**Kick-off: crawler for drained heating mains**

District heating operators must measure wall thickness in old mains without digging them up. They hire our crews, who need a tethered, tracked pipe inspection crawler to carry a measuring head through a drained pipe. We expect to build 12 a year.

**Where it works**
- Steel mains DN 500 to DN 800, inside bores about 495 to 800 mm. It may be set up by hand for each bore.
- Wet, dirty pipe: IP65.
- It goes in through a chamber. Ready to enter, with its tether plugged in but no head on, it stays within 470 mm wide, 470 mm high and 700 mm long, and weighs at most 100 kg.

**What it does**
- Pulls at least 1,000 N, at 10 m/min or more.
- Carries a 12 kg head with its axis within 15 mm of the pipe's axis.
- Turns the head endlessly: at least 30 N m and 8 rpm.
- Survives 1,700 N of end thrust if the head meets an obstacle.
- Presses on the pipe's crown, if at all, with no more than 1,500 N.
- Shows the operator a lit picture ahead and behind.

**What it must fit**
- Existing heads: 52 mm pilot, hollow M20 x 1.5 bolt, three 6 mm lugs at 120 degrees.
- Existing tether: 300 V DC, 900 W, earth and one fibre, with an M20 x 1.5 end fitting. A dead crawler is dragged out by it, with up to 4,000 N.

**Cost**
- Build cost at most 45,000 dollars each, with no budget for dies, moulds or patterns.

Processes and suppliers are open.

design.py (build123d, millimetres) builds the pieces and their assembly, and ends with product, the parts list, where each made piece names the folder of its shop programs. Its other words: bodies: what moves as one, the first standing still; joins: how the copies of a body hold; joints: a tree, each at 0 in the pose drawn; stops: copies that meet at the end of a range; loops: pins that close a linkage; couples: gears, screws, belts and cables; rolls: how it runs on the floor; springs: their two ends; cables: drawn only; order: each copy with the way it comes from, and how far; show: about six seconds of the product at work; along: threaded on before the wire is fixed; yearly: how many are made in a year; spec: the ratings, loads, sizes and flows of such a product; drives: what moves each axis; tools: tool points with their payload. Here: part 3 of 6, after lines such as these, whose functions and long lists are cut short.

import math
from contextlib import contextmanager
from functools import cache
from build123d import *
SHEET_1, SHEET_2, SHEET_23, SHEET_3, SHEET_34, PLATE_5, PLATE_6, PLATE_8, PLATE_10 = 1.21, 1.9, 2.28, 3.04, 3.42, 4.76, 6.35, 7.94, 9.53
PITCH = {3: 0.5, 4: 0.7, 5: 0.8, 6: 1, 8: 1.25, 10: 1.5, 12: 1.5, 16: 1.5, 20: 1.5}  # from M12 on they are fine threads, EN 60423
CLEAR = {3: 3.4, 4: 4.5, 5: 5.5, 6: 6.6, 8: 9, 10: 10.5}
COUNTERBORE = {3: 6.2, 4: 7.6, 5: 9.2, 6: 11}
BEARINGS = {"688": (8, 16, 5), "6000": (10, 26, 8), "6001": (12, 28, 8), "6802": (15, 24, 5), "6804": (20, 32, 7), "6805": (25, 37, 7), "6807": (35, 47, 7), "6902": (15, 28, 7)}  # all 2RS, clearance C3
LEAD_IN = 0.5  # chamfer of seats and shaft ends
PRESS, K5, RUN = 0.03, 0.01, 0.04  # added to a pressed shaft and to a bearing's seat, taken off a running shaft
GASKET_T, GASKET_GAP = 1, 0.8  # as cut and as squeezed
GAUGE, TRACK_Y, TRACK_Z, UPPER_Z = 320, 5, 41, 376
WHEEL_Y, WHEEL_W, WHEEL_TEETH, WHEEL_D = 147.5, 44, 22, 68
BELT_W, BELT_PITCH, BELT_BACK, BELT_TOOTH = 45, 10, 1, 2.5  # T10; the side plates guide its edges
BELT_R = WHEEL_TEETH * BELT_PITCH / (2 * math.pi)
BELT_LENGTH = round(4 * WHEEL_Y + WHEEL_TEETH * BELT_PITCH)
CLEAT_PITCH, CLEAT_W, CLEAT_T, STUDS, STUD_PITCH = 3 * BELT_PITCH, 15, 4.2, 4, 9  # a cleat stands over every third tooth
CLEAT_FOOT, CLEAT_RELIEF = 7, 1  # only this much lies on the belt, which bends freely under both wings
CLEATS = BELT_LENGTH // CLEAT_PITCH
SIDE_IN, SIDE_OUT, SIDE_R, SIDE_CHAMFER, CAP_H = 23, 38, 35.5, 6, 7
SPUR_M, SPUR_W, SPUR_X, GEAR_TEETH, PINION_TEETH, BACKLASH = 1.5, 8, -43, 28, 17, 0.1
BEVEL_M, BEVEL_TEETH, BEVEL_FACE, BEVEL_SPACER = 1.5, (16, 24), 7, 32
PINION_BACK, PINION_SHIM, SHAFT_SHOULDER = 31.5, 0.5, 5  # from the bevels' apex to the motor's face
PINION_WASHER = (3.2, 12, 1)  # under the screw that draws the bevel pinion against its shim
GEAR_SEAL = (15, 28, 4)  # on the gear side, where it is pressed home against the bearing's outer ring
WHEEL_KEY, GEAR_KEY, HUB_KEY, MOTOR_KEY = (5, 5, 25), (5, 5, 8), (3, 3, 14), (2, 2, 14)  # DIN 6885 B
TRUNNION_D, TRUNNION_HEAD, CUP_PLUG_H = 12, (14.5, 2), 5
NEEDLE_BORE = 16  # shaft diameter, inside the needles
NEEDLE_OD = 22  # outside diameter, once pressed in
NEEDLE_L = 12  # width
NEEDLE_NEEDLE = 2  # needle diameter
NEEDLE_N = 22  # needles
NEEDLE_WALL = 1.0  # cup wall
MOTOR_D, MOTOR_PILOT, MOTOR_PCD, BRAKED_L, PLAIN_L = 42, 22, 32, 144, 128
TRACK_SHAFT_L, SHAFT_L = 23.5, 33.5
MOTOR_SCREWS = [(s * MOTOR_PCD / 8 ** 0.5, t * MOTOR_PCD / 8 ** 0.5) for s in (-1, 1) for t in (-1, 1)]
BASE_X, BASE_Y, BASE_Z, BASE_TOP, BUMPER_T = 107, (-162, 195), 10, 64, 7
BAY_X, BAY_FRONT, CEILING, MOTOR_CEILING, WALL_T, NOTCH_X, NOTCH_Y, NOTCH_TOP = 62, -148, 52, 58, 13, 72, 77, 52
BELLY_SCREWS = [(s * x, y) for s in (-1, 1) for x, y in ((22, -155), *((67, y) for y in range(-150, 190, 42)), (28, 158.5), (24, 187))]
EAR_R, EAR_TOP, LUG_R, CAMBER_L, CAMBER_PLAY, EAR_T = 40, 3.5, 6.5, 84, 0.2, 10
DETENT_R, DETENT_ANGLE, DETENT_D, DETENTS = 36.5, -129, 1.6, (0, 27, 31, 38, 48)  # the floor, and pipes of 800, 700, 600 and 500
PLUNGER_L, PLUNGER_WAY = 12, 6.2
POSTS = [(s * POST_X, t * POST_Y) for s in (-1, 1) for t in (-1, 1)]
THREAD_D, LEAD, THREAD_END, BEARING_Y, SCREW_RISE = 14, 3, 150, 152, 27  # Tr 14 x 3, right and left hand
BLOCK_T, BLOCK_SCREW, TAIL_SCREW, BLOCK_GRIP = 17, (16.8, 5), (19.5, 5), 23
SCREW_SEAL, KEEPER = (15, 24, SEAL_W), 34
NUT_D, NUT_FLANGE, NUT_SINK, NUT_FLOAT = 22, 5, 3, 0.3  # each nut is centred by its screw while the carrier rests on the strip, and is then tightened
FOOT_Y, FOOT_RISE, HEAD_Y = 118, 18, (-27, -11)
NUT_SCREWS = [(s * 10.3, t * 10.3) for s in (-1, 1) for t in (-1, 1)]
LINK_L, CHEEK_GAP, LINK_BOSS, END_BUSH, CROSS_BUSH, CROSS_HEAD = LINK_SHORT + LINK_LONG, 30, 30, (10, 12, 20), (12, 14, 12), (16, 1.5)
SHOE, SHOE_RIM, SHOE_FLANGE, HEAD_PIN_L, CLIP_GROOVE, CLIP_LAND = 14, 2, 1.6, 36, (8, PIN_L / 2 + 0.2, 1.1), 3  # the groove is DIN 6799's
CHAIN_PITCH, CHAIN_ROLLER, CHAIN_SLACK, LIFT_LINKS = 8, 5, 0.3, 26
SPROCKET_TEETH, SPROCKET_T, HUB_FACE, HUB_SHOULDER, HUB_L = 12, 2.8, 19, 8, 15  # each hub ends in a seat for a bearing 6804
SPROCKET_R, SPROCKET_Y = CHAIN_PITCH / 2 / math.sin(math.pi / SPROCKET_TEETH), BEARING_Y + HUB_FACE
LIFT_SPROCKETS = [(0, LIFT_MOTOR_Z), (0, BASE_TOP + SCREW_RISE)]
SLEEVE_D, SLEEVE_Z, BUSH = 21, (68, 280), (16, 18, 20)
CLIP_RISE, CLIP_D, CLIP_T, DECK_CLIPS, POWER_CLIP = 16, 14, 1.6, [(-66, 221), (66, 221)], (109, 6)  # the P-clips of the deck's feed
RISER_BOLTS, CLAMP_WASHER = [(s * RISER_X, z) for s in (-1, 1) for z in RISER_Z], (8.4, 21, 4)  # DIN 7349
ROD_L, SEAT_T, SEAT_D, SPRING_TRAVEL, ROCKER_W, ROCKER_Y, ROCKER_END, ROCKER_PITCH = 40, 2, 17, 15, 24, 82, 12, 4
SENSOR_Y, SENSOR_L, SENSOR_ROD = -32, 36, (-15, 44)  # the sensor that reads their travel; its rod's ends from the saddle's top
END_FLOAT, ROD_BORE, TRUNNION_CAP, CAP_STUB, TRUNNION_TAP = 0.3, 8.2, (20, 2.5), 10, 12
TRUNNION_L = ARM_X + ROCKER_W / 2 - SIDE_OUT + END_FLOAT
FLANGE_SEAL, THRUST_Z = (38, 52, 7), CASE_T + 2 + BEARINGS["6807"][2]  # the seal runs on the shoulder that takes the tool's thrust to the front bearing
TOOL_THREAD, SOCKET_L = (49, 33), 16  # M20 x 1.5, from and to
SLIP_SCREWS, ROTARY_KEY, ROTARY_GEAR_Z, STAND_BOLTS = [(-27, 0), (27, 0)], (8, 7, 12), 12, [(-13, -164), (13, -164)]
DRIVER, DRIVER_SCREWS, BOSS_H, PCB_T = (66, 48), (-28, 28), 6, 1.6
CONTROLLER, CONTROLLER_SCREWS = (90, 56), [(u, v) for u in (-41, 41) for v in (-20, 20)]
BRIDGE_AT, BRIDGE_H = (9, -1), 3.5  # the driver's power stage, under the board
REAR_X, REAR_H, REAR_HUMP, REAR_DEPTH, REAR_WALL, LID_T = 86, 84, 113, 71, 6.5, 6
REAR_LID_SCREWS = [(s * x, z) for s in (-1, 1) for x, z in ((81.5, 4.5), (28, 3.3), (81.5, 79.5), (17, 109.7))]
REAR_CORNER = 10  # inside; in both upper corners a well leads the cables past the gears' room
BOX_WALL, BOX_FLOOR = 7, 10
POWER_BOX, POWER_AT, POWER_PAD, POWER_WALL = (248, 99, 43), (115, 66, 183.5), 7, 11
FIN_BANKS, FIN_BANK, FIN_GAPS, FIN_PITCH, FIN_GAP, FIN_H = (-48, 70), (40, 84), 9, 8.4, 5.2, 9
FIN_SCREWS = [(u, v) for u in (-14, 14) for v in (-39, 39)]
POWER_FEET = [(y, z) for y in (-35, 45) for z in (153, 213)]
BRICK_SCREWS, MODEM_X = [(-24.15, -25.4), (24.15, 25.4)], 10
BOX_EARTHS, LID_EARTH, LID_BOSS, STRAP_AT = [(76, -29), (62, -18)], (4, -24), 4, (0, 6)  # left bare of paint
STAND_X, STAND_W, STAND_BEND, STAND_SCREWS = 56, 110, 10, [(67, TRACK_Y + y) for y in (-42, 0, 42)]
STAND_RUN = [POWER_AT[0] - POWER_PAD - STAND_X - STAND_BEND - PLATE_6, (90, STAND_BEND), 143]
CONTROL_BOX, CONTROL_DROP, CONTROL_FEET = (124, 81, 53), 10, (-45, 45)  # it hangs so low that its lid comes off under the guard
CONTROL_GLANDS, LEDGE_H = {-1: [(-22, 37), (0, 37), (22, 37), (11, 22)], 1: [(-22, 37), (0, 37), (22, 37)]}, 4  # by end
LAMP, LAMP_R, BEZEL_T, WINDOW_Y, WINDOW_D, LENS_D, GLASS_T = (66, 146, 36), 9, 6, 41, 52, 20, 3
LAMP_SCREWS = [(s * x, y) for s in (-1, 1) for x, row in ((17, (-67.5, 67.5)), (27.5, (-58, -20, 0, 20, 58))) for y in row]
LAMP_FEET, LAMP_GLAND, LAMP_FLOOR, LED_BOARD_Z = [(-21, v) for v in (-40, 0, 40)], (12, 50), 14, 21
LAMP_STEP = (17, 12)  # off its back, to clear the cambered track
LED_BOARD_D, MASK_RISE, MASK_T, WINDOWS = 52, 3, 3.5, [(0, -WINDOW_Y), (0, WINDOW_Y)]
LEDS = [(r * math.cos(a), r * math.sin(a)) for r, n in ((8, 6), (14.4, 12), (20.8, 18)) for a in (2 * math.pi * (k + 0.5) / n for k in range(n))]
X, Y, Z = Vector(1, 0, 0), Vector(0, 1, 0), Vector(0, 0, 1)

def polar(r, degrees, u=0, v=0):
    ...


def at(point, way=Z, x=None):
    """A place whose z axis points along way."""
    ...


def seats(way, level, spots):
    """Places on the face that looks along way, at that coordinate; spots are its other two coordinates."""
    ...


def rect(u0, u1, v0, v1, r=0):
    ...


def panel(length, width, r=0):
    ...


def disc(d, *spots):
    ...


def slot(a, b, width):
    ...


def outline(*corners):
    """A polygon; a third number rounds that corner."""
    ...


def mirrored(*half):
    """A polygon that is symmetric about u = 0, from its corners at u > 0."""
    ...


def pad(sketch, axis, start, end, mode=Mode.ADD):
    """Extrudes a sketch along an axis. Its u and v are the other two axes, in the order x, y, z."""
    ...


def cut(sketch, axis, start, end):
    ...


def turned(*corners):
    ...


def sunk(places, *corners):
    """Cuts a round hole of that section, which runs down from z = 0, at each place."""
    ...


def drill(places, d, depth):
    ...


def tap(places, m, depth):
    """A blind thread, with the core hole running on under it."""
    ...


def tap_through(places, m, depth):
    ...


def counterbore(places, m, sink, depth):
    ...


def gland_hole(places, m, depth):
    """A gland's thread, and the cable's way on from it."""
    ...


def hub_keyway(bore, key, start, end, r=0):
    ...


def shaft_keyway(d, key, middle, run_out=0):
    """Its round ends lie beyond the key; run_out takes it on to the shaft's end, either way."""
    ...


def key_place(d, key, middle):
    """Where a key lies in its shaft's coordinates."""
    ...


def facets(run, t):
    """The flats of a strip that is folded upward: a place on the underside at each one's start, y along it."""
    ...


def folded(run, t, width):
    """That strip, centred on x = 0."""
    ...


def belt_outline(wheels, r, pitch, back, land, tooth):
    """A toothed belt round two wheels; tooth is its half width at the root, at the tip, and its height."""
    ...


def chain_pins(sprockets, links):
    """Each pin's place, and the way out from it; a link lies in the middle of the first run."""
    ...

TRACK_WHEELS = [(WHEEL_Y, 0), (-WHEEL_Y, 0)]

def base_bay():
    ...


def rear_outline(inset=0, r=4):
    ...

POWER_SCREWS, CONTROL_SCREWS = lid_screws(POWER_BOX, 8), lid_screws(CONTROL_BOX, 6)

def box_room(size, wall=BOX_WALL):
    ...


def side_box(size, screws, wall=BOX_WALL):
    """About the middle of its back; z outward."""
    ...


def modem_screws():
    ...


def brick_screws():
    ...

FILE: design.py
def fin_screws():
    return [(x + u, v) for x in FIN_BANKS for u, v in FIN_SCREWS]


@cache
def make_power_lid():
    with BuildPart() as p:
        pad(panel(*POWER_BOX[:2], 4), Z, 0, LID_T)
        for x in FIN_BANKS:
            with BuildSketch(Plane.XY.offset(LID_T)):
                with Locations((x, 0)):
                    RectangleRounded(*FIN_BANK, 2)
                    with GridLocations(1, FIN_PITCH, 1, FIN_GAPS):
                        Rectangle(FIN_BANK[0], FIN_GAP, mode=Mode.SUBTRACT)
            extrude(amount=FIN_H)
        tap(seats(Z, LID_T + FIN_H, fin_screws()), 3, 6)
        drill(seats(Z, LID_T, POWER_SCREWS), CLEAR[3], LID_T)
        tap(seats(-Z, 0, brick_screws()), 3, 4.2)
        pad(disc(10, LID_EARTH), Z, -LID_BOSS, 0)
        tap(seats(-Z, -LID_BOSS, [LID_EARTH]), 4, 6.5)
    return p.part


@cache
def make_fin_cover():
    with BuildPart() as p:
        pad(panel(*FIN_BANK, 2), Z, 0, SHEET_2)
        drill(seats(Z, SHEET_2, FIN_SCREWS), CLEAR[3], SHEET_2)
    return p.part


@cache
def make_power_stand():  # thick, and bare where it is screwed on, so that it leads the converters' heat into the base
    foot, upright = facets(STAND_RUN, PLATE_6)
    rise = BASE_TOP + upright.position.Z
    with BuildPart() as p:
        folded(STAND_RUN, PLATE_6, STAND_W)
        drill([foot * at((TRACK_Y - y, x - STAND_X, PLATE_6)) for x, y in STAND_SCREWS], CLEAR[6], PLATE_6)
        drill([upright * at((TRACK_Y - y, z - rise, PLATE_6)) for y, z in POWER_FEET], CLEAR[6], PLATE_6)
    return p.part


@cache
def make_control_box():
    half = CONTROL_BOX[0] / 2
    with BuildPart() as p:
        side_box(CONTROL_BOX, CONTROL_SCREWS)
        pad(disc(7, *CONTROLLER_SCREWS), Z, BOX_FLOOR, BOX_FLOOR + LEDGE_H)
        tap(seats(Z, BOX_FLOOR + LEDGE_H, CONTROLLER_SCREWS), 3, 6)
        tap(seats(Y, CONTROL_BOX[1] / 2, [(u, BOX_FLOOR / 2) for u in CONTROL_FEET]), 5, 11)
        for end, spots in CONTROL_GLANDS.items():
            gland_hole(seats(-end * X, -end * half, spots), 12, BOX_WALL + 1.5)
    return p.part


@cache
def make_control_lid():
    with BuildPart() as p:
        pad(panel(*CONTROL_BOX[:2], 4), Z, 0, SHEET_23)
        drill(seats(Z, SHEET_23, CONTROL_SCREWS), 3.2, SHEET_23)
    return p.part


@cache
def make_lamp_housing():  # about the middle of its back; z the way it shines
    with BuildPart() as p:
        pad(panel(*LAMP[:2], LAMP_R), Z, 0, LAMP[2])
        cut(disc(WINDOW_D + 2, *WINDOWS) - disc(8, *WINDOWS) + rect(-5, 5, 0, 26) + rect(11, 21, -30, 30), Z, LAMP_FLOOR, LAMP[2])  # with ways for the leads
        cut(disc(8, *WINDOWS), Z, LED_BOARD_Z, LAMP[2])
        cut(rect(-LAMP[0] / 2, LAMP[0] / 2, -LAMP[1] / 2, LAMP_STEP[0] - LAMP[1] / 2), Z, 0, LAMP_STEP[1])
        drill([at((0, 0, LAMP[2]))], 19, LAMP[2] - LAMP_FLOOR + 4)  # camera
        tap(seats(Z, LED_BOARD_Z, WINDOWS), 3, 8)
        tap(seats(Z, LAMP[2], LAMP_SCREWS), 3, 7)
        tap(seats(-Z, 0, LAMP_FEET), 5, 8)
        gland_hole(seats(-Z, 0, [LAMP_GLAND]), 12, LAMP_FLOOR)
    return p.part


@cache
def make_lamp_bezel():
    with BuildPart() as p:
        pad(panel(*LAMP[:2], LAMP_R), Z, 0, BEZEL_T)
        chamfer(faces().sort_by(Axis.Z)[-1].edges(), 1)
        for spots, d in ((WINDOWS, WINDOW_D), ([(0, 0)], LENS_D)):
            sunk(seats(Z, BEZEL_T, spots), (d + 2, 0), (d - 1, -1.5), (d - 1, -BEZEL_T))
            drill(seats(-Z, 0, spots), d + 4.2, GLASS_T)
        counterbore(seats(Z, BEZEL_T, LAMP_SCREWS), 3, 3, BEZEL_T)
    return p.part


@cache
def make_led_mask():  # stands on the board
    with BuildPart() as p:
        pad(disc(WINDOW_D + 1), Z, MASK_RISE, MASK_RISE + MASK_T)
        pad(disc(7.5), Z, 0, MASK_RISE)
        sunk(seats(Z, MASK_RISE + MASK_T, LEDS), (5.2, 0), (4.2, -MASK_T))
        drill([at((0, 0, MASK_RISE + MASK_T))], CLEAR[3], MASK_RISE + MASK_T)
    return p.part


def gasket(outside, opening, m, screws):
    with BuildPart() as p:
        pad(outside - opening, Z, 0, GASKET_T)
        drill(seats(Z, GASKET_T, screws), m + 0.1, GASKET_T)
    return p.part


@cache
def make_belly_gasket():
    return gasket(rect(-NOTCH_X, NOTCH_X, *BASE_Y, 6), base_bay(), 4, BELLY_SCREWS)


@cache
def make_rear_gasket():
    return gasket(rear_outline(), rear_outline(REAR_WALL, REAR_CORNER), 3, REAR_LID_SCREWS)


@cache
def make_power_gasket():
    with BuildPart() as p:
        pad(box_room(POWER_BOX, BOX_WALL + 0.2) - box_room(POWER_BOX, POWER_WALL), Z, 0, GASKET_T)
    return p.part


@cache
def make_control_gasket():
    return gasket(panel(*CONTROL_BOX[:2], 4), box_room(CONTROL_BOX), 3, CONTROL_SCREWS)


@cache
def make_lamp_gasket():
    return gasket(panel(*LAMP[:2], LAMP_R), disc(WINDOW_D + 1, *WINDOWS) + disc(LENS_D), 3, LAMP_SCREWS)


def board(shape, holes):
    with BuildPart() as p:
        pad(shape, Z, 0, PCB_T)
        drill(seats(Z, PCB_T, holes), 3.2, PCB_T)
    return p.part


@cache
def make_led_board():
    return board(disc(LED_BOARD_D), [(0, 0)])


@cache
def make_driver_board():
    return board(panel(*DRIVER), [(u, 0) for u in DRIVER_SCREWS])


@cache
def make_controller_board():
    return board(panel(*CONTROLLER), CONTROLLER_SCREWS)


# ================================================================ bought parts
def hexagon(across):
    with BuildSketch() as sketch:
        RegularPolygon(across / 2, 6, major_radius=False)
    return sketch.sketch


def shank(m, length):
    return (0, -length), (m, -length, 0.12 * m)


@cache
def cap_screw(m, length):  # ISO 4762
    head, key = {3: (5.5, 2.5), 4: (7, 3), 5: (8.5, 4), 6: (10, 5), 8: (13, 6), 10: (16, 8)}[m]
    with BuildPart() as p:
        turned(*shank(m, length), (m, 0), (head, 0), (head, m, 0.09 * m), (0, m))
        cut(hexagon(key), Z, 0.45 * m, m)
    return p.part


@cache
def flat_screw(m, length):  # ISO 10642
    with BuildPart() as p:
        turned(*shank(m, length), (m, -0.62 * m), (2.24 * m, 0), (0, 0))
        cut(hexagon({3: 2, 4: 2.5, 6: 4}[m]), Z, -0.44 * m, 0)
    return p.part


@cache
def button_screw(m, length):  # ISO 7380
    with BuildPart() as p:
        turned(*shank(m, length), (m, 0), (1.9 * m, 0), (1.9 * m, 0.08 * m), (1.55 * m, 0.33 * m), (0.85 * m, 0.55 * m), (0, 0.55 * m))
        cut(hexagon({3: 2, 4: 2.5, 5: 3, 6: 4}[m]), Z, 0.2 * m, 0.55 * m)
    return p.part


@cache
def hex_bolt(m, length):  # ISO 4017
    across, height = {5: (8, 3.5), 8: (13, 5.3)}[m]
    with BuildPart() as p:
        turned(*shank(m, length), (m, 0), (0, 0))
        pad(hexagon(across), Z, 0, height)
    return p.part


@cache
def set_screw(m, length):  # ISO 4026
    with BuildPart() as p:
        turned(*shank(m, length), (m, 0), (0, 0))
        cut(hexagon(m / 2), Z, -2, 0)
    return p.part


@cache
def make_lock_nut_m3():  # ISO 10511
    with BuildPart() as p:
        pad(hexagon(5.5), Z, 0, 2.6)
        pad(disc(5.2), Z, 2.6, 4)
        cut(disc(3), Z, 0, 4)
    return p.part


@cache
def make_guide_rod():  # ISO 7379, 8 on M6; the shoulder stands on z = 0
    length = ROD_L
    with BuildPart() as p:
        turned(*shank(6, 11), (6, -2.6), (4.6, -2.6), (4.6, 0), (7.98, 0), (7.98, length), (13, length), (13, length + 5.5, 0.5), (0, length + 5.5))
        cut(hexagon(4), Z, length + 2.2, length + 5.5)
    return p.part


@cache
def dowel(d, length):  # ISO 2338
    with BuildPart() as p:
        turned((0, 0), (d, 0, 0.1 * d), (d, length, 0.1 * d), (0, length))
    return p.part


@cache
def ring(bore, outside, width):
    with BuildPart() as p:
        pad(disc(outside) - disc(bore), Z, 0, width)
    return p.part


def inner_ring(size):
    bore, outside, width = BEARINGS[size]
    return ring(bore, bore + 0.32 * (outside - bore), width)


@cache
def outer_ring(size):
    bore, outside, width = BEARINGS[size]
    lip, shield = bore + 0.32 * (outside - bore) + 0.1, outside - 0.3 * (outside - bore)
    with BuildPart() as p:
        turned((shield, 0), (outside, 0), (outside, width), (shield, width), (shield, width - 0.3), (lip, width - 0.3), (lip, 0.3), (shield, 0.3))
    return p.part


def make_needle_cup():
    with BuildPart() as cup:
        Cylinder(NEEDLE_OD / 2, NEEDLE_L)
        fillet(cup.edges().filter_by(GeomType.CIRCLE), 0.8 * NEEDLE_WALL)  # drawn and rolled over
        Cylinder(NEEDLE_OD / 2 - NEEDLE_WALL, NEEDLE_L - 2 * NEEDLE_WALL, mode=Mode.SUBTRACT)
        Cylinder(NEEDLE_BORE / 2 + 0.2 * NEEDLE_NEEDLE, NEEDLE_L, mode=Mode.SUBTRACT)  # the lips keep the cage in
    return Pos(0, 0, NEEDLE_L / 2) * cup.part


def make_needle_needles():
    middle, room = (NEEDLE_BORE + NEEDLE_NEEDLE) / 2, NEEDLE_L - 2 * NEEDLE_WALL
    with BuildPart() as needles:
        Cylinder(middle + 0.25 * NEEDLE_NEEDLE, room - 0.2)  # the cage
        Cylinder(middle - 0.2 * NEEDLE_NEEDLE, room, mode=Mode.SUBTRACT)
        with PolarLocations(middle, NEEDLE_N):
            Cylinder(NEEDLE_NEEDLE / 2 - 0.01, room - 0.4 * NEEDLE_NEEDLE - 0.6)
    return Pos(0, 0, NEEDLE_L / 2) * needles.part


@cache
def lip_seal(bore, outside, width):  # the air side on z = 0
    with BuildPart() as p:
        turned((bore, 0), (outside, 0), (outside, width), (outside - 2.5, width), (outside - 2.5, 1.5), (bore + 3, 1.5), (bore + 3, width - 1), (bore, width - 1.5), (bore + 1, 1))
    return p.part


SMALL_T = 1  # ring thickness
SMALL_LUG = 3.6  # height of the lugs, across the ring
SMALL_B = 2.2  # ring's width opposite the gap
SMALL_HOLE = 1.7  # plier holes
SMALL_WIDE = 3.4  # width of a lug, along the ring
SMALL_GROOVE = 14.3  # groove diameter
SMALL_GAP = 3.3  # gap between the lugs, fitted


def make_small_ring():
    inner = SMALL_GROOVE / 2  # it sits on the groove's floor
    across = SMALL_GAP / 2 + SMALL_WIDE / 2  # from the middle to a plier hole
    with BuildPart() as ring:
        with BuildSketch() as flat:
            with Locations((0, 0.2 * SMALL_B)):
                Circle(inner + 0.8 * SMALL_B)  # off centre: the ring thins towards its lugs
            with Locations((-across, -0.6 * inner), (across, -0.6 * inner)):
                Rectangle(SMALL_WIDE, inner + SMALL_LUG, align=(Align.CENTER, Align.MAX))
            Circle(inner + SMALL_LUG, mode=Mode.INTERSECT)
            Circle(inner, mode=Mode.SUBTRACT)
            Rectangle(SMALL_GAP, inner + 2 * SMALL_LUG, align=(Align.CENTER, Align.MAX), mode=Mode.SUBTRACT)
            fillet(flat.vertices(), 0.15 * SMALL_B)
            down = math.sqrt((inner + SMALL_LUG - SMALL_HOLE) ** 2 - across**2)
            with Locations((-across, -down), (across, -down)):
                Circle(SMALL_HOLE / 2, mode=Mode.SUBTRACT)  # for the pliers
        extrude(amount=SMALL_T)
    return ring.part


LARGE_T = 1.2  # ring thickness
LARGE_LUG = 4.4  # height of the lugs, across the ring
LARGE_B = 3  # ring's width opposite the gap
LARGE_HOLE = 2  # plier holes
LARGE_WIDE = 4  # width of a lug, along the ring
LARGE_GROOVE = 23.9  # groove diameter
LARGE_GAP = 4.2  # gap between the lugs, fitted


def make_large_ring():
    inner = LARGE_GROOVE / 2  # it sits on the groove's floor
    across = LARGE_GAP / 2 + LARGE_WIDE / 2  # from the middle to a plier hole
    with BuildPart() as ring:
        with BuildSketch() as flat:
            with Locations((0, 0.2 * LARGE_B)):
                Circle(inner + 0.8 * LARGE_B)  # off centre: the ring thins towards its lugs
            with Locations((-across, -0.6 * inner), (across, -0.6 * inner)):
                Rectangle(LARGE_WIDE, inner + LARGE_LUG, align=(Align.CENTER, Align.MAX))
            Circle(inner + LARGE_LUG, mode=Mode.INTERSECT)
            Circle(inner, mode=Mode.SUBTRACT)
            Rectangle(LARGE_GAP, inner + 2 * LARGE_LUG, align=(Align.CENTER, Align.MAX), mode=Mode.SUBTRACT)
            fillet(flat.vertices(), 0.15 * LARGE_B)
            down = math.sqrt((inner + LARGE_LUG - LARGE_HOLE) ** 2 - across**2)
            with Locations((-across, -down), (across, -down)):
                Circle(LARGE_HOLE / 2, mode=Mode.SUBTRACT)  # for the pliers
        extrude(amount=LARGE_T)
    return ring.part


@cache
def make_pin_clip():  # DIN 6799, size 8; open toward -y
    with BuildPart() as p:
        pad(disc(16) - disc(CLIP_GROOVE[0]) - mirrored((3.25, 0), (3.25, -2.5), (5, -8)) - disc(3, polar(4, 30), polar(4, 150)), Z, 0, 1)
    return p.part


@cache
def make_ball_plunger():
    with BuildPart() as p:
        turned(*shank(6, PLUNGER_L), (6, 0), (DETENT_D - 0.4, 0), (0.4, CAMBER_PLAY / 2), (0, CAMBER_PLAY / 2))
        cut(hexagon(3), Z, -PLUNGER_L, 2 - PLUNGER_L)
    return p.part


@cache
def make_cup_plug():  # its floor on z = 0
    wall = 0.8
    with BuildPart() as p:
        turned((0, 0), (TRUNNION_D, 0, 0.6), (TRUNNION_D, CUP_PLUG_H), (TRUNNION_D - 2 * wall, CUP_PLUG_H), (TRUNNION_D - 2 * wall, wall), (0, wall))
    return p.part


@cache
def make_spring_sensor():  # its face on z = 0
    with BuildPart() as p:
        turned((0, -SENSOR_L), (12, -SENSOR_L, 1), (12, -PLATE_10 - 4), (15, -PLATE_10 - 4), (15, -PLATE_10), (12, -PLATE_10), (12, 0, LEAD_IN), (0, 0))
        drill([at((0, 0, 0))], 3.1, SPRING_TRAVEL + 1 - SENSOR_ROD[0])
    return p.part


@cache
def make_sensor_rod():
    with BuildPart() as p:
        pad(disc(3), Z, *SENSOR_ROD)
    return p.part


PLUG_RISE, PLUG_REACH = 19, 22


@cache
def make_track_socket():
    with BuildPart() as p:
        turned((7, -6), (16, -6, 0.5), (16, 0), (19, 0), (19, 4), (15, 4), (15, 11), (7, 11))
    return p.part


@cache
def make_track_plug():  # the cable leaves along +x
    with BuildPart() as p:
        turned((15, 4), (19, 4), (19, 12), (16, 13), (16, PLUG_RISE + 7, 2), (0, PLUG_RISE + 7), (0, 11), (15, 11))
        pad(disc(11, (0, PLUG_RISE)), X, 0, PLUG_REACH)
        cut(disc(7, (0, PLUG_RISE)), X, 0, PLUG_REACH)
    return p.part


DUMP_T = 5


@cache
def make_brake_resistor():  # TO-247, about its screw; the legs along +x
    with BuildPart() as p:
        pad(rect(-6, 15, -8, 8, 1) - disc(3.6), Z, 0, DUMP_T)
        for s in (-1, 1):
            pad(rect(15, 21, s * 4.8, s * 6), Z, 2.4, 3)
    return p.part


@cache
def parallel_key(width, height, length, edge=0):  # DIN 6885 B
    with BuildPart() as p:
        pad(panel(length, width), Z, 0, height)
        if edge:
            chamfer(edges().filter_by(Axis.X), edge)
    return p.part


@cache
def make_gland_m12():
    m, across, bore, top = 12, 14, 7, 19
    with BuildPart() as p:
        turned((bore, -6), (m, -6, 0.5), (m, 0), (m - 1, 0), (m - 1, top - 4), (across - 1, top - 4), (bore + 2, top), (bore, top))
        pad(hexagon(across) - disc(m - 1), Z, 0, 4)
        pad(hexagon(across) - disc(m - 1), Z, 6.5, top - 4)
    return p.part


ELBOW_RISE = 7


@cache
def make_elbow_gland():  # the cable leaves along +x
    with BuildPart() as p:
        pad(disc(12), Z, -6, 0)
        pad(panel(14, 14, 2), Z, 0, 2 * ELBOW_RISE - 0.5)
        pad(disc(12, (0, ELBOW_RISE)), X, 7, 22)
        cut(disc(7), Z, -6, ELBOW_RISE + 3.5)
        cut(disc(7, (0, ELBOW_RISE)), X, 0, 22)
    return p.part


@cache
def motor_case(length):  # gearhead, motor, and encoder or brake with encoder; its face on z = 0
    d = MOTOR_D
    with BuildPart() as p:
        turned((12.05, 2), (MOTOR_PILOT - 0.02, 2, 0.3), (MOTOR_PILOT - 0.02, 0), (d, 0, 0.5), (d, -55), (d - 2, -56), (d - 2, -111), (d - 1, -112), (d - 1, -length, 1), (0, -length), (0, -12.05), (12.05, -12.05))
        drill(seats(Z, 0, MOTOR_SCREWS), 4, 8)
    return p.part


END_TAP, END_THREAD = 9, {8: 3, 10: 4}  # in a shaft's end, by its diameter


@cache
def motor_shaft(d, length, key):  # with a keyway on +x and a tapped end
    with BuildPart() as p:
        turned((0, -12), (12, -12), (12, SHAFT_SHOULDER), (d, SHAFT_SHOULDER), (d, length, 0.5), (0, length))
        shaft_keyway(d, key, length - key[2] / 2 - 0.2, run_out=1)
        drill([at((0, 0, length))], END_THREAD[d], END_TAP)
    return p.part


def bevel(teeth, mate, bore, hub, back, phase):
    """A straight bevel gear with its apex at the origin."""
    m, cone = BEVEL_M, math.atan2(teeth, mate)
    toe = 1 - BEVEL_FACE / (m * math.hypot(teeth, mate) / 2)
    heel = lambda out, side=0: Vector(m * teeth / 2 + out * math.cos(cone), side, m * mate / 2 - out * math.sin(cone))
    flank = [(-1.45 * m, 0.92 * m), (-0.5 * m, 0.86 * m), (0, 0.74 * m), (0.5 * m, 0.55 * m), (m, 0.3 * m)]
    corners = [heel(out, side) for out, side in flank] + [heel(out, -side) for out, side in flank[::-1]]
    tooth = Solid.make_loft([Wire.make_polygon([c * k for c in corners]) for k in (0.995, toe + 0.005)], ruled=True)
    root, rim = heel(-1.25 * m), heel(-2 * m)
    turned((bore, root.Z * toe), (2 * root.X * toe, root.Z * toe), (2 * root.X, root.Z), (2 * rim.X, rim.Z), (hub, rim.Z), (hub, back - 0.5), (bore + 2.8, back - 0.5), (bore + 2.8, back), (bore, back))
    add([tooth.rotate(Axis.Z, 360 * (k + phase) / teeth) for k in range(teeth)])


def bevel_toe(teeth, mate):
    """From a bevel gear's apex to its small face."""
    cone = math.hypot(teeth, mate)
    return (BEVEL_M - 2 * BEVEL_FACE / cone) * (mate / 2 + 1.25 * teeth / cone)


@cache
def make_bevel_pinion():  # its hub is the needles' raceway
    with BuildPart() as p:
        bevel(*BEVEL_TEETH, 8, NEEDLE_BORE, PINION_BACK, 0.5)
        chamfer(faces().filter_by(Plane.XY).sort_by(Axis.Z)[-2].outer_wire().edges(), LEAD_IN)
        hub_keyway(8, MOTOR_KEY, 0, PINION_BACK)
    return p.part


@cache
def make_bevel_wheel():
    with BuildPart() as p:
        bevel(*BEVEL_TEETH[::-1], 10, 20, SIDE_IN, 0)
        hub_keyway(10, HUB_KEY, 0, SIDE_IN)
    return p.part


@cache
def make_track_belt():
    with BuildPart() as p:
        pad(belt_outline(TRACK_WHEELS, BELT_R, BELT_PITCH, BELT_BACK, BELT_R - WHEEL_D / 2 - 0.02, (2.5, 1.5, BELT_TOOTH)), X, -BELT_W / 2, BELT_W / 2)
    return p.part


@cache
def make_cleat():
    with BuildPart() as p:
        pad(mirrored((CLEAT_FOOT / 2, 0), (CLEAT_W / 2, CLEAT_RELIEF), (CLEAT_W / 2, CLEAT_T)), X, -WHEEL_W / 2, WHEEL_W / 2)
        with Locations((0, 0, CLEAT_T)):
            with GridLocations(STUD_PITCH, 1, STUDS, 1):
                Cone(2.5, 1.5, TRACK_Z - BELT_R - BELT_BACK - CLEAT_T, align=(Align.CENTER, Align.CENTER, Align.MIN))
    return p.part


@cache
def make_sprocket():  # its teeth stand on z = 0; a gap and the keyway on +x
    seat_r = CHAIN_ROLLER / 2 + 0.05
    flank = polar(seat_r, 120)
    tip = polar(4, 30, *flank)
    with BuildSketch() as teeth:
        Circle(SPROCKET_R + 1.4)
        with PolarLocations(SPROCKET_R, SPROCKET_TEETH):
            Circle(seat_r, mode=Mode.SUBTRACT)
            add(outline(flank, tip, (tip[0], -tip[1]), (flank[0], -flank[1])), mode=Mode.SUBTRACT)
    with BuildPart() as p:
        pad(teeth.sketch, Z, 0, SPROCKET_T)
        turned((0, SPROCKET_T), (22, SPROCKET_T), (22, HUB_SHOULDER), (20 + K5, HUB_SHOULDER), (20 + K5, HUB_L, LEAD_IN), (0, HUB_L))
        cut(disc(10), Z, 0, HUB_L)
        hub_keyway(10, HUB_KEY, 0, HUB_L)
    return p.part


@cache
def make_lift_chain():
    pins, middle = [spot for spot, _ in chain_pins(LIFT_SPROCKETS, LIFT_LINKS)], SPROCKET_T / 2
    plates = Sketch() + [slot(a, b, 7.1 - 0.3 * (k % 2)) for k, (a, b) in enumerate(zip(pins, pins[1:] + pins[:1]))]
    with BuildPart() as p:
        pad(disc(CHAIN_ROLLER, *pins), Y, middle - 1.5, middle + 1.5)
        for s in (-1, 1):
            pad(plates, Y, middle + s * 1.5, middle + s * 3.2)
            pad(disc(2.3, *pins), Y, middle + s * 3.2, middle + s * 4.3)
    return p.part


@cache
def make_lead_screw():  # z rearward; right hand in front, left hand behind; both ends are thinner than the nuts' core of 11
    nose, journal, tail = -BEARING_Y - BLOCK_T + 0.5, BEARING_Y + BEARINGS["6000"][2], BEARING_Y + SHAFT_L
    with BuildPart() as p:
        turned((0, nose), (8 + K5 / 2, nose, 0.5), (8 + K5 / 2, -BEARING_Y), (10.5, -BEARING_Y), (10.5, -THREAD_END), (THREAD_D, -THREAD_END, 1), (THREAD_D, -3), (10.5, -3), (10.5, 3), (THREAD_D, 3),
               (THREAD_D, THREAD_END, 0.5), (10 + K5, THREAD_END), (10 + K5, journal), (9.99, journal), (9.99, tail, 0.5), (0, tail))
        cut(hexagon(4), Z, nose, nose + 5)
        shaft_keyway(10, HUB_KEY, tail - HUB_KEY[2] / 2 - 0.2, run_out=1)
        drill([at((0, 0, tail))], 4, END_TAP)
    return p.part


@cache
def make_lead_nut():  # its flange stands on z = 0
    length = HEAD_Y[1] - HEAD_Y[0]
    with BuildPart() as p:
        turned((THREAD_D, -length), (NUT_D, -length, 0.5), (NUT_D, 0), (37, 0), (37, NUT_FLANGE, 0.5), (THREAD_D, NUT_FLANGE))
        drill(seats(Z, NUT_FLANGE, NUT_SCREWS), COUNTERBORE[3], NUT_SINK)
        drill(seats(Z, NUT_FLANGE, NUT_SCREWS), 3 + 2 * NUT_FLOAT, NUT_FLANGE)
    return p.part


SLIP_SET_Z = 8


@cache
def make_slip_ring_stator():  # z rearward from the case
    with BuildPart() as p:
        pad(slot(*SLIP_SCREWS, 9), Z, 0, 4)
        pad(disc(44) & panel(44, 9), Z, 4, 13)
        pad(disc(44), Z, 13, 70)
        cut(disc(35), Z, 0, 13)
        cut(disc(28.1), Z, 13, 60.05)
        drill(seats(Z, 4, SLIP_SCREWS), CLEAR[3], 4)
    return p.part


@cache
def make_slip_ring_rotor():
    with BuildPart() as p:
        turned((20, 4), (33, 4), (33, 12.5), (28, 12.5), (28, 60), (14, 60), (14, 22), (20, 22))
        tap_through(seats(Y, 16.5, [(0, SLIP_SET_Z)]), 4, 16.5)
    return p.part


@cache
def make_tool_socket():
    with BuildPart() as p:
        turned((0, 0), (13.9, 0, 0.5), (13.9, SOCKET_L), (10, SOCKET_L), (10, SOCKET_L - 7), (0, SOCKET_L - 7))
    return p.part


@cache
def make_cable_clip():  # about its screw; the cables run along x
    loop = (CLIP_RISE, CLIP_D / 2)
    with BuildPart() as p:
        pad(disc(CLIP_D, loop) + rect(-5, CLIP_RISE - 3, 0, CLIP_T) - disc(CLIP_D - CLIP_T, loop), X, -5, 5)
        drill([at((0, 0, CLIP_T))], CLEAR[4], CLIP_T)
    return p.part

@cache
def make_earth_lug():
    with BuildPart() as p:
        pad(disc(8) + rect(0, 9, -1.5, 1.5) - disc(4.3), Z, 0, 0.8)
        pad(disc(4, (0, 2.1)), X, 8, 16)
    return p.part


@cache
def make_gap_pad():  # as squeezed
    with BuildPart() as p:
        pad(panel(10, 15), Z, 0, BOSS_H - BRIDGE_H)
    return p.part


@cache
def make_tether_plug():
    with BuildPart() as p:
        turned((12, -7), (20, -7, 0.5), (20, 0), (30, 0), (30, 14), (33, 14), (33, 34), (38, 34, 1), (38, 40), (36, 40), (36, 42), (38, 42), (38, 48, 1), (32, 48), (32, 56), (24, 56), (24, 66), (12, 66))
    return p.part


BOOT_END = 118


@cache
def make_tether_boot():
    with BuildPart() as p:
        turned((24, 56), (31, 56), (31, 76), (18, BOOT_END), (12, BOOT_END), (12, 66), (24, 66))
    return p.part


@cache
def make_sonde():
    with BuildPart() as p:
        turned((6, 0), (26, 0), (26, 16), (22, 18), (22, 98, 1), (16, 98), (16, 112, 2), (0, 112), (0, 12), (6, 12))
    return p.part


BRICK_T = 12.7


@cache
def make_converter():  # a half brick, its base plate on z = 0
    with BuildPart() as p:
        pad(panel(58, 61, 2), Z, 0, BRICK_T)
        drill(seats(Z, BRICK_T, BRICK_SCREWS), CLEAR[3], BRICK_T)
    return p.part


@cache
def make_modem():
    with BuildPart() as p:
        pad(panel(40, 68, 3), Z, 0, 3)
        pad(panel(40, 50, 2), Z, 3, 16)
        drill(seats(Z, 3, [(u - MODEM_X, v) for u, v in modem_screws()]), CLEAR[3], 3)
    return p.part


@cache
def glass(d):
    with BuildPart() as p:
        pad(disc(d), Z, 0, GLASS_T)
    return p.part


@cache
def make_camera():
    length = LAMP[2] - LAMP_FLOOR + 4
    with BuildPart() as p:
        turned((0, 0), (18.9, 0), (18.9, length), (15, length), (9, length - 3), (0, length - 2))
    return p.part


# ================================================================ what each piece is
AL, HARD_AL, SHEET_AL, POM = "aluminium 6061-T6", "aluminium 7075-T6", "aluminium 5052-H32", "acetal (POM)"
STEEL, STRONG_STEEL, GEAR_STEEL, STAINLESS, SHAFT_STEEL = "mild steel S235", "structural steel S355", "alloy steel 42CrMo4", "stainless steel 304", "stainless steel 420"
SPUR_STEEL = "case-hardening steel 20MnCr5"
YELLOW, ORANGE, RED, GREY, WHITE, BLACK = (f"{colour} paint" for colour in ("#f0c419", "#e2531c", "#d8261f", "#b4b7ae", "#d9dbd8", "#232326"))
DARK_STEEL, ANODISED = "#55565a steel", "#1f1f22 anodised aluminium"


def thread(male, m, start, end, pitch=None):
    return {"male": male, "d": m, "pitch": pitch or PITCH[m], "from": list(start), "to": list(end)}


MADE = {
    "Gear plate": (STAINLESS, DARK_STEEL), "Outer plate": (STAINLESS, DARK_STEEL), "Upper plate": (STAINLESS, DARK_STEEL),
    "Track body": (AL, "aluminium"), "Motor mount": (AL, "aluminium"), "Belt strip": (POM, "white plastic"),
    "Drive wheel": (STAINLESS, "steel"), "Idler wheel": (STAINLESS, "steel"), "Drive shaft": (SHAFT_STEEL, "steel"), "Idler axle": (STAINLESS, "steel"),
    "Wheel gear": (SPUR_STEEL, "steel"), "Idle gear": (SPUR_STEEL, "steel"), "Pinion shaft": (SPUR_STEEL, "steel"),
    "Gear cover": (STAINLESS, DARK_STEEL), "Hub cap": (STAINLESS, DARK_STEEL), "Hatch": (STAINLESS, DARK_STEEL), "Axle cover": (STAINLESS, "steel"),
    "Base": (AL, YELLOW, [thread(False, 10, (*post, BASE_TOP), (*post, BASE_TOP - 18)) for post in POSTS]), "Belly plate": (SHEET_AL, "aluminium"), "Bumper": (AL, YELLOW),
    "Camber block": (HARD_AL, ANODISED), "Camber hanger": (HARD_AL, ANODISED), "Camber nut": (STAINLESS, "steel"), "Bearing plug": (AL, "aluminium"),
    "Post": (STAINLESS, "#6e675a steel", [thread(True, 10, (0, 0, -3), (0, 0, -17))]), "Spring cup": (STAINLESS, DARK_STEEL), "Deck spring": ("spring steel", "#3b2f28 steel"),
    "Lift hood": (AL, WHITE), "Anchor plate": (STAINLESS, "steel"), "Anchor cheek": (STAINLESS, "steel"), "Swivel": (STAINLESS, "steel"), "Swivel lid": (STAINLESS, "steel"),
    "Arm block": (AL, YELLOW), "Lift block": (AL, YELLOW), "Tail block": (AL, WHITE), "Arm cap": (SHEET_AL, ANODISED), "Lift cap": (STAINLESS, "steel"),
    "Block cover": (SHEET_AL, ANODISED), "Seal sleeve": (SHAFT_STEEL, "steel"), "Bearing keeper": (STAINLESS, "steel"),
    "Slide strip": (POM, "black plastic"), "Carrier": (STEEL, ORANGE), "Lift gib": (HARD_AL, ANODISED), "Arm gib": (HARD_AL, ANODISED), "Link": (STRONG_STEEL, ORANGE),
    "Cross pin": (SHAFT_STEEL, "steel"), "Foot pin": (SHAFT_STEEL, "steel"), "Head pin": (SHAFT_STEEL, "steel"), "Shoe": ("phosphor bronze", "bronze"),
    "Screw gear": (GEAR_STEEL, "steel"), "Arm idler": (GEAR_STEEL, "steel"), "Gear bridge": (AL, "aluminium"),
    "Deck": (STEEL, YELLOW), "Deck rib": (STEEL, YELLOW), "Deck apron": (STEEL, YELLOW), "Lift rail": (STRONG_STEEL, YELLOW), "Sleeve": (STAINLESS, "#85878b steel"), "Sleeve collar": (STAINLESS, "steel"),
    "Top frame": (STRONG_STEEL, YELLOW), "Gearbox tab": (STEEL, YELLOW), "Lamp post": (STEEL, YELLOW), "Lamp bracket": (STEEL, YELLOW), "Guard bracket": (STEEL, YELLOW),
    "Deck doubler": (STEEL, YELLOW), "Lamp rib": (STEEL, YELLOW), "Lifting eye": (STRONG_STEEL, YELLOW), "Left guard": (STEEL, YELLOW), "Right guard": (STEEL, YELLOW), "Skid pad": (POM, "white plastic"),
    "Cable band": (STRONG_STEEL, "#3a3a42 paint"), "Sonde stay": (SHEET_AL, RED), "Lamp foot": (STAINLESS, DARK_STEEL), "Rating plate": (SHEET_AL, "aluminium"),
    "Saddle plate": (STRONG_STEEL, ORANGE), "Saddle cheek": (STRONG_STEEL, ORANGE), "Saddle top": (STEEL, ORANGE), "Saddle tie": (STRONG_STEEL, ORANGE),
    "Yoke": (STRONG_STEEL, ORANGE), "Riser bar": (STRONG_STEEL, ORANGE), "Spring seat": ("phosphor bronze", "bronze"),
    "Rocker spring": ("spring steel", "zinc steel"), "Rocker": (STEEL, ORANGE), "Rocker bush": ("phosphor bronze", "bronze"),
    "Pitch stop": (STAINLESS, DARK_STEEL), "Trunnion": (SHAFT_STEEL, "steel", [thread(False, 6, (0, 0, TRUNNION_L), (0, 0, TRUNNION_L - TRUNNION_TAP))]),
    "Trunnion cap": (STAINLESS, "steel", [thread(True, 6, (0, 0, -2), (0, 0, -CAP_STUB))]),
    "Gear case": (AL, GREY), "Case cover": (AL, GREY), "Flange shaft": (STAINLESS, "#7d8189 steel"), "Rotary gear": (GEAR_STEEL, "steel"), "Rotary pinion": (GEAR_STEEL, "steel"),
    "Motor tube": (AL, "#4b4038 anodised aluminium"), "Gearbox stand": (AL, ANODISED),
    "Rear box": (AL, WHITE), "Rear lid": (AL, WHITE), "Power box": (AL, WHITE), "Power lid": (AL, WHITE), "Fin cover": (SHEET_AL, WHITE), "Power stand": (SHEET_AL, BLACK),
    "Control box": (AL, WHITE), "Control lid": (SHEET_AL, WHITE), "Lamp housing": (AL, RED), "Lamp bezel": (AL, RED), "LED mask": ("resin", "black plastic"),
    **{f"{place} gasket": ("rubber EPDM", "black rubber") for place in ("Belly", "Rear", "Power", "Control", "Lamp")},
    "LED board": ("FR4", "white plastic"), "Driver board": ("FR4", "green plastic"), "Controller board": ("FR4", "green plastic"),
}
PIECES = {name: {"folder": name.lower().replace(" ", "_"), "material": row[0], "finish": row[1], **({"threads": row[2]} if row[2:] else {})} for name, row in MADE.items()}


def buy(name, what, material=None, finish="steel", grams=None, **more):
    PIECES[name] = {"bought": what, "finish": finish, **({"material": material, "grams": grams} if material else {}), **more}
    return name


def screw(kind, m, length):  # each goes in with a medium threadlocker, which also seals it
    standard = {"Cap screw": "ISO4762", "Flat screw": "ISO10642", "Button screw": "ISO7380", "Hex bolt": "ISO4017", "Set screw": "ISO4026"}[kind]
    return buy(f"{kind} M{m}x{length}", f"{standard} M{m}x{length}", finish="stainless steel")


def spacer(length):
    return buy(f"Shaft spacer {length}", f"steel spacer sleeve 10 x 13 x {length}", "steel C45", grams=round(0.42 * length, 1))


for size in BEARINGS:
    for part in ("inner", "outer"):
        buy(f"Bearing {size} {part}", f"BEARING {size}")
for part, grams in (("inner", 11), ("outer", 16)):
    buy(f"Bearing 6807 {part}", "sealed ball bearing 6807-2RS, 35 x 47 x 7", "bearing steel", grams=grams)
for motor, what, grams in (("Track", "35:1, 134 rpm, 6.2 N m, 9 peak, with encoder and a spring friction brake of 0.18 N m on the rotor", 1080), ("Screw", "66:1, 71 rpm, 10.4 N m, 15 peak, with multi-turn absolute encoder", 980),
                           ("Rotary", "156:1, 30 rpm, 12 N m, 15 peak, with spring brake and encoder", 1130)):
    what = f"brushless planetary gear motor 42 mm, 36 V, 110 W, IP65, {what}"
    buy(f"{motor} motor", what, "steel", "black steel", grams, threads=[thread(False, 4, (*spot, 0), (*spot, -8)) for spot in MOTOR_SCREWS])
    d, length, grams = (8, TRACK_SHAFT_L, 22) if motor == "Track" else (10, SHAFT_L, 31)
    buy(f"{motor} motor shaft", what, "steel C45", grams=grams, threads=[thread(False, END_THREAD[d], (0, 0, length), (0, 0, length - END_TAP))])
buy("Bevel pinion", f"straight bevel gear module 1.5, 16 teeth, bore 8, hardened, hub 58 HRC and ground to {NEEDLE_BORE} h6", "steel C45", grams=32)
NEEDLE_BEARING = f"drawn cup needle bearing HK1612, {NEEDLE_BORE} x {NEEDLE_OD} x {NEEDLE_L}"
buy("Needle cup", NEEDLE_BEARING, "case-hardened sheet steel", "bright steel", 6.6)
buy("Needle cage", NEEDLE_BEARING, "bearing steel 100Cr6 needles in a steel cage", "bright steel", 5.4)
buy("Pinion washer", "penny washer {} x {} x {}, stainless".format(*PINION_WASHER), "stainless steel 304", grams=0.8)
buy("Bevel wheel", "straight bevel gear module 1.5, 24 teeth, bore 10, hardened", "steel C45", grams=52)
TRACK_BELT = f"timing belt T10, {BELT_W} wide, endless, {BELT_LENGTH} long, polyamide fabric on the teeth, with {CLEATS} steel-shod cleats moulded on over every third tooth and riveted through it"
buy("Track belt", TRACK_BELT, "rubber", "#33363f rubber", 175, flexible=True)
buy("Cleat", TRACK_BELT, "stainless steel 304", "#77716c steel", 18)
buy("Sprocket", f"sprocket 05B-1, {SPROCKET_TEETH} teeth, bore 10, keyway 3, hub turned to 20 k5", "steel C45", grams=36)
buy("Pinion shim", f"ground steel shim ring 8 x 12 x {PINION_SHIM}", "steel C45", grams=0.25)
buy("End washer", "penny washer 4.3 x 16 x 1, stainless", "stainless steel 304", grams=1.5)
buy("Lift chain", f"roller chain 05B-1, simplex, {LIFT_LINKS} pitches, with connecting link", "steel", grams=round(LIFT_LINKS * 1.45))
LEAD_SCREW = "cold-rolled lead screw Tr 14 x 3, right and left hand, ends machined, with two flanged bronze nuts"
buy("Lead screw", LEAD_SCREW, "stainless steel 304", grams=330, threads=[thread(False, 4, (0, 0, BEARING_Y + SHAFT_L), (0, 0, BEARING_Y + SHAFT_L - END_TAP))])
buy("Lead nut", LEAD_SCREW, "phosphor bronze", "bronze", 70)
buy("Wheel seal", "rotary shaft seal 15 x 24 x 5, type AS, FKM", "rubber FKM", "black rubber", 3)
for name, seal, grams in (("Gear seal", GEAR_SEAL, 4), ("Screw seal", SCREW_SEAL, 3), ("Flange seal", FLANGE_SEAL, 13)):
    buy(name, "rotary shaft seal {} x {} x {}, type AS, FKM".format(*seal), "rubber FKM", "black rubber", grams)
buy("Circlip 15", "shaft circlip DIN 471 15 x 1, groove 14.3 x 1.1", "spring steel", "blackened spring steel", 0.718)
buy("Circlip 25", "shaft circlip DIN 471 25 x 1.2, groove 23.9 x 1.3", "spring steel", "blackened spring steel", 1.838)
for name, key in (("Wheel key", WHEEL_KEY), ("Gear key", GEAR_KEY), ("Hub key", HUB_KEY), ("Motor key", MOTOR_KEY), ("Rotary key", ROTARY_KEY)):
    buy(name, "parallel key DIN6885 B {} x {} x {}, steel C45".format(*key), "steel C45", "bright steel", round(math.prod(key) * 0.00785, 1))
for d, length in ((3, 12), (4, 16), (8, 20), (8, 24), (8, 35)):
    buy(f"Dowel {d}x{length}", f"ISO2338 {d}x{length}")
for name, bush, grams in (("Idle bush", (8, 10, SPUR_W), 1.7), ("Post bush", BUSH, 8), ("End bush", END_BUSH, 5), ("Cross bush", CROSS_BUSH, 3.6)):
    buy(name, "wrapped composite bush {} x {} x {}".format(*bush), "mild steel strip with sintered bronze and PTFE lining", "tin-plated steel", grams)
buy("Pin clip", "retaining clip DIN 6799 size 8, stainless", "stainless steel 304", grams=0.8)
buy("Ball plunger", f"spring ball plunger M6 x {PLUNGER_L}, stainless", "stainless steel 304", grams=2, threads=[thread(True, 6, (0, 0, 0), (0, 0, -PLUNGER_L))])
buy("Cup plug", f"cup plug DIN 443, {TRUNNION_D} x {CUP_PLUG_H}, stainless", "stainless steel 304", grams=1.6)
SPRING_SENSOR = "linear Hall position sensor M12, stroke 16, 3.3 V, IP68"
buy("Spring sensor", SPRING_SENSOR, "stainless steel 304", grams=24, threads=[thread(True, 12, (0, 0, 0), (0, 0, -PLATE_10))])
buy("Sensor rod", SPRING_SENSOR, "stainless steel 304", grams=3, threads=[thread(True, 3, (0, 0, SENSOR_ROD[1] - 12), (0, 0, SENSOR_ROD[1]))])
TRACK_CONNECTOR = "circular connector M16 x 1.5, 5 ways 8 A and 7 ways 2 A, 60 V, keyed, IP68, with angled plug"
buy("Track socket", TRACK_CONNECTOR, "brass", "nickel-plated", 18, threads=[thread(True, 16, (0, 0, 0), (0, 0, -6))])
buy("Track plug", TRACK_CONNECTOR, "brass", "nickel-plated", 28)
buy("Brake resistor", "power resistor TO-247, 15 ohm 140 W, insulated", "copper", "black plastic", 6)
buy("Guide rod", f"shoulder screw 8 x {ROD_L}, M6, ISO 7379, stainless", "stainless steel 304", grams=23, threads=[thread(True, 6, (0, 0, -2.6), (0, 0, -11))])
for m in (5, 8, 10):
    buy(f"Washer M{m}", f"ISO7089 M{m}", finish="stainless steel")
buy("Clamp washer", "heavy washer DIN 7349, {} x {} x {}, stainless".format(*CLAMP_WASHER), "stainless steel 304", grams=9)
buy("Lock nut M3", "ISO10511 M3", finish="stainless steel")
buy("Ear spacer", "aluminium round spacer M5 x 15, plain, outside 12", "aluminium", "aluminium", 3.7)
buy("Box spacer", f"aluminium round spacer M5 x {CONTROL_DROP}, plain, outside 10", "aluminium", "aluminium", 1.5)
buy("Gland M12", "brass cable gland M12 x 1.5, cable 3 to 7, IP68", "brass", "nickel-plated", 16, threads=[thread(True, 12, (0, 0, 0), (0, 0, -6))])
buy("Cable clip", "P-clip 12, rubber-lined, M4", "stainless steel 304", grams=4)
buy("Earth lug", "ring terminal M4, 1.5 mm2, with teeth", "copper", "tin-plated", 1)
buy("Gap pad", "self-adhesive thermal gap pad 10 x 15 x 3, 6 W/mK", "silicone", "grey rubber", 1.2)
buy("Tool socket", "sealed socket 14 mm, 8 ways 2 A 36 V, IP68", "PA6", "black plastic", 5)
buy("Elbow gland", "brass elbow cable gland M12 x 1.5, cable 3 to 7, IP68", "brass", "nickel-plated", 24, threads=[thread(True, 12, (0, 0, 0), (0, 0, -6))])
SLIP_RING = "slip ring, 12 ways 2 A 36 V, with absolute encoder 14 bit, sealed, bore 20"
buy("Slip ring stator", SLIP_RING, "aluminium", ANODISED, 190)
buy("Slip ring rotor", SLIP_RING, "brass", "brass", 90, threads=[thread(False, 4, (0, 10, SLIP_SET_Z), (0, 16.5, SLIP_SET_Z))])
TETHER_PLUG = "hybrid tether connector 400 V 8 A with earth and one fibre, IP68, with boot"
buy("Tether plug", TETHER_PLUG, "stainless steel 304", grams=290, threads=[thread(True, 20, (0, 0, 0), (0, 0, -7))])
buy("Tether boot", TETHER_PLUG, "rubber", "black rubber", 28)
buy("Sonde", "pipe locator sonde 512 Hz, with its own cell", "ABS", "#d8261f plastic", 95, threads=[thread(False, 6, (0, 0, 0), (0, 0, 12))])
buy("Converter", "DC-DC converter half brick, 300 V to 36 V, 500 W, at least 90% efficient, isolated, fused", "aluminium", "black plastic", 110)
buy("Modem", "fibre modem for video, Ethernet and CAN, 36 V 4 W", "aluminium", "aluminium", 45)
buy("Camera", "bullet camera 19 mm, 12 V 1 W", "aluminium", "black plastic", 18)
buy("Lamp glass", "toughened glass disc 56 x 3", "glass", "clear", 18.5)
buy("Camera glass", "toughened glass disc 24 x 3", "glass", "clear", 3.4)


# ================================================================ where each copy goes, on which body, and in which order
class Layout:
    def __init__(self):
        self.places, self.bodies, self.steps, self.joins = {}, {"base": []}, [], []
        self.frame, self.body = Location(), "base"

    def point(self, p):
        return [round(v, 4) for v in (self.frame * Pos(*p)).position]

    def way(self, v):
        return [round(c, 5) for c in (self.frame * Pos(*v)).position - self.frame.position]

    def copies(self, piece, places, body=None):
        known, names = self.places.setdefault(piece, []), []
        for place in places if isinstance(places, list) else [places]:
            known.append(self.frame * place)
            names.append(f"{piece}-{len(known)}")
        self.bodies.setdefault(body or self.body, []).extend(names)
        return names

    def put(self, names, way=None, travel=60, **words):
        """way is where it comes from, or a list of moves from its place outward."""
        how = {} if way is None else {"path": [self.way(v) for v in way]} if isinstance(way, list) else {"from": self.way(way), "travel": travel}
        self.steps.append({"put": names, **how, **words})

    def fit(self, piece, places, way=None, travel=60, body=None, join=None, **words):
        names = self.copies(piece, places, body)
        self.put(names, way, travel, **words)
        self.joins += [[name, other, join[0]] for name in names for other in join[1:]] if join else []
        return names[0]

    def screws(self, kind, m, length, places, body=None, path=None):
        return self.fit(screw(kind, m, length), places, path or Plane(places[0]).z_dir, length + 8, body)

    def bearing(self, size, place, way, inner, outer, housing=None):
        """Both rings go in together; inner and outer are their bodies."""
        rings = self.copies(f"Bearing {size} inner", place, inner) + self.copies(f"Bearing {size} outer", place, outer)
        self.put(rings, way)
        self.joins += [[rings[1], housing, "press"]] if housing else []
        return rings

    def press(self, *pairs):
        self.joins += [[a, b, "press"] for a, b in pairs]

    def seal(self, piece, *others):
        self.joins += [[piece, other, "glue"] for other in others]

    @contextmanager
    def group(self, name, way=None, travel=100):
        """What is built aside, and then put on as one."""
        outer, self.steps = self.steps, []
        yield
        outer.append({"group": name, "steps": self.steps})
        self.steps = outer
        self.put([f"@{name}"], way, travel)

    @contextmanager
    def within(self, frame=Location(), body=None):
        before = self.frame, self.body
        self.frame, self.body = self.frame * frame, body or self.body
        yield
        self.frame, self.body = before


L = Layout()
JOINTS, LOOPS, COUPLES, STOPS, DRIVES, SPRINGS, WHEELS = [], [], [], [], [], [], []


def joint(kind, moves, on, point, axis, name=None, **words):
    JOINTS.append({"name": name or moves, "type": kind, "on": on, "moves": moves, "at": L.point(point), "axis": L.way(axis), **words})


def couple(follows, drive, between, **words):
    COUPLES.append({"follows": follows, "drive": drive, "between": between, **words})


def gearmotor(kind, place, way, rotor, shaft=None):
    parts = L.copies(f"{kind} motor", place) + L.copies(f"{kind} motor shaft", shaft or place, rotor)
    L.put(parts, way)
    joint("hinge", rotor, L.body, place.position, Plane(place).z_dir)
    return parts


def shaft_key(piece, key, shaft, d, length, body):
    """The key at the end of a motor's shaft or of a lead screw."""
    L.fit(piece, shaft * key_place(d, key, length - key[2] / 2 - 0.2), Plane(shaft).z_dir, 40, body)
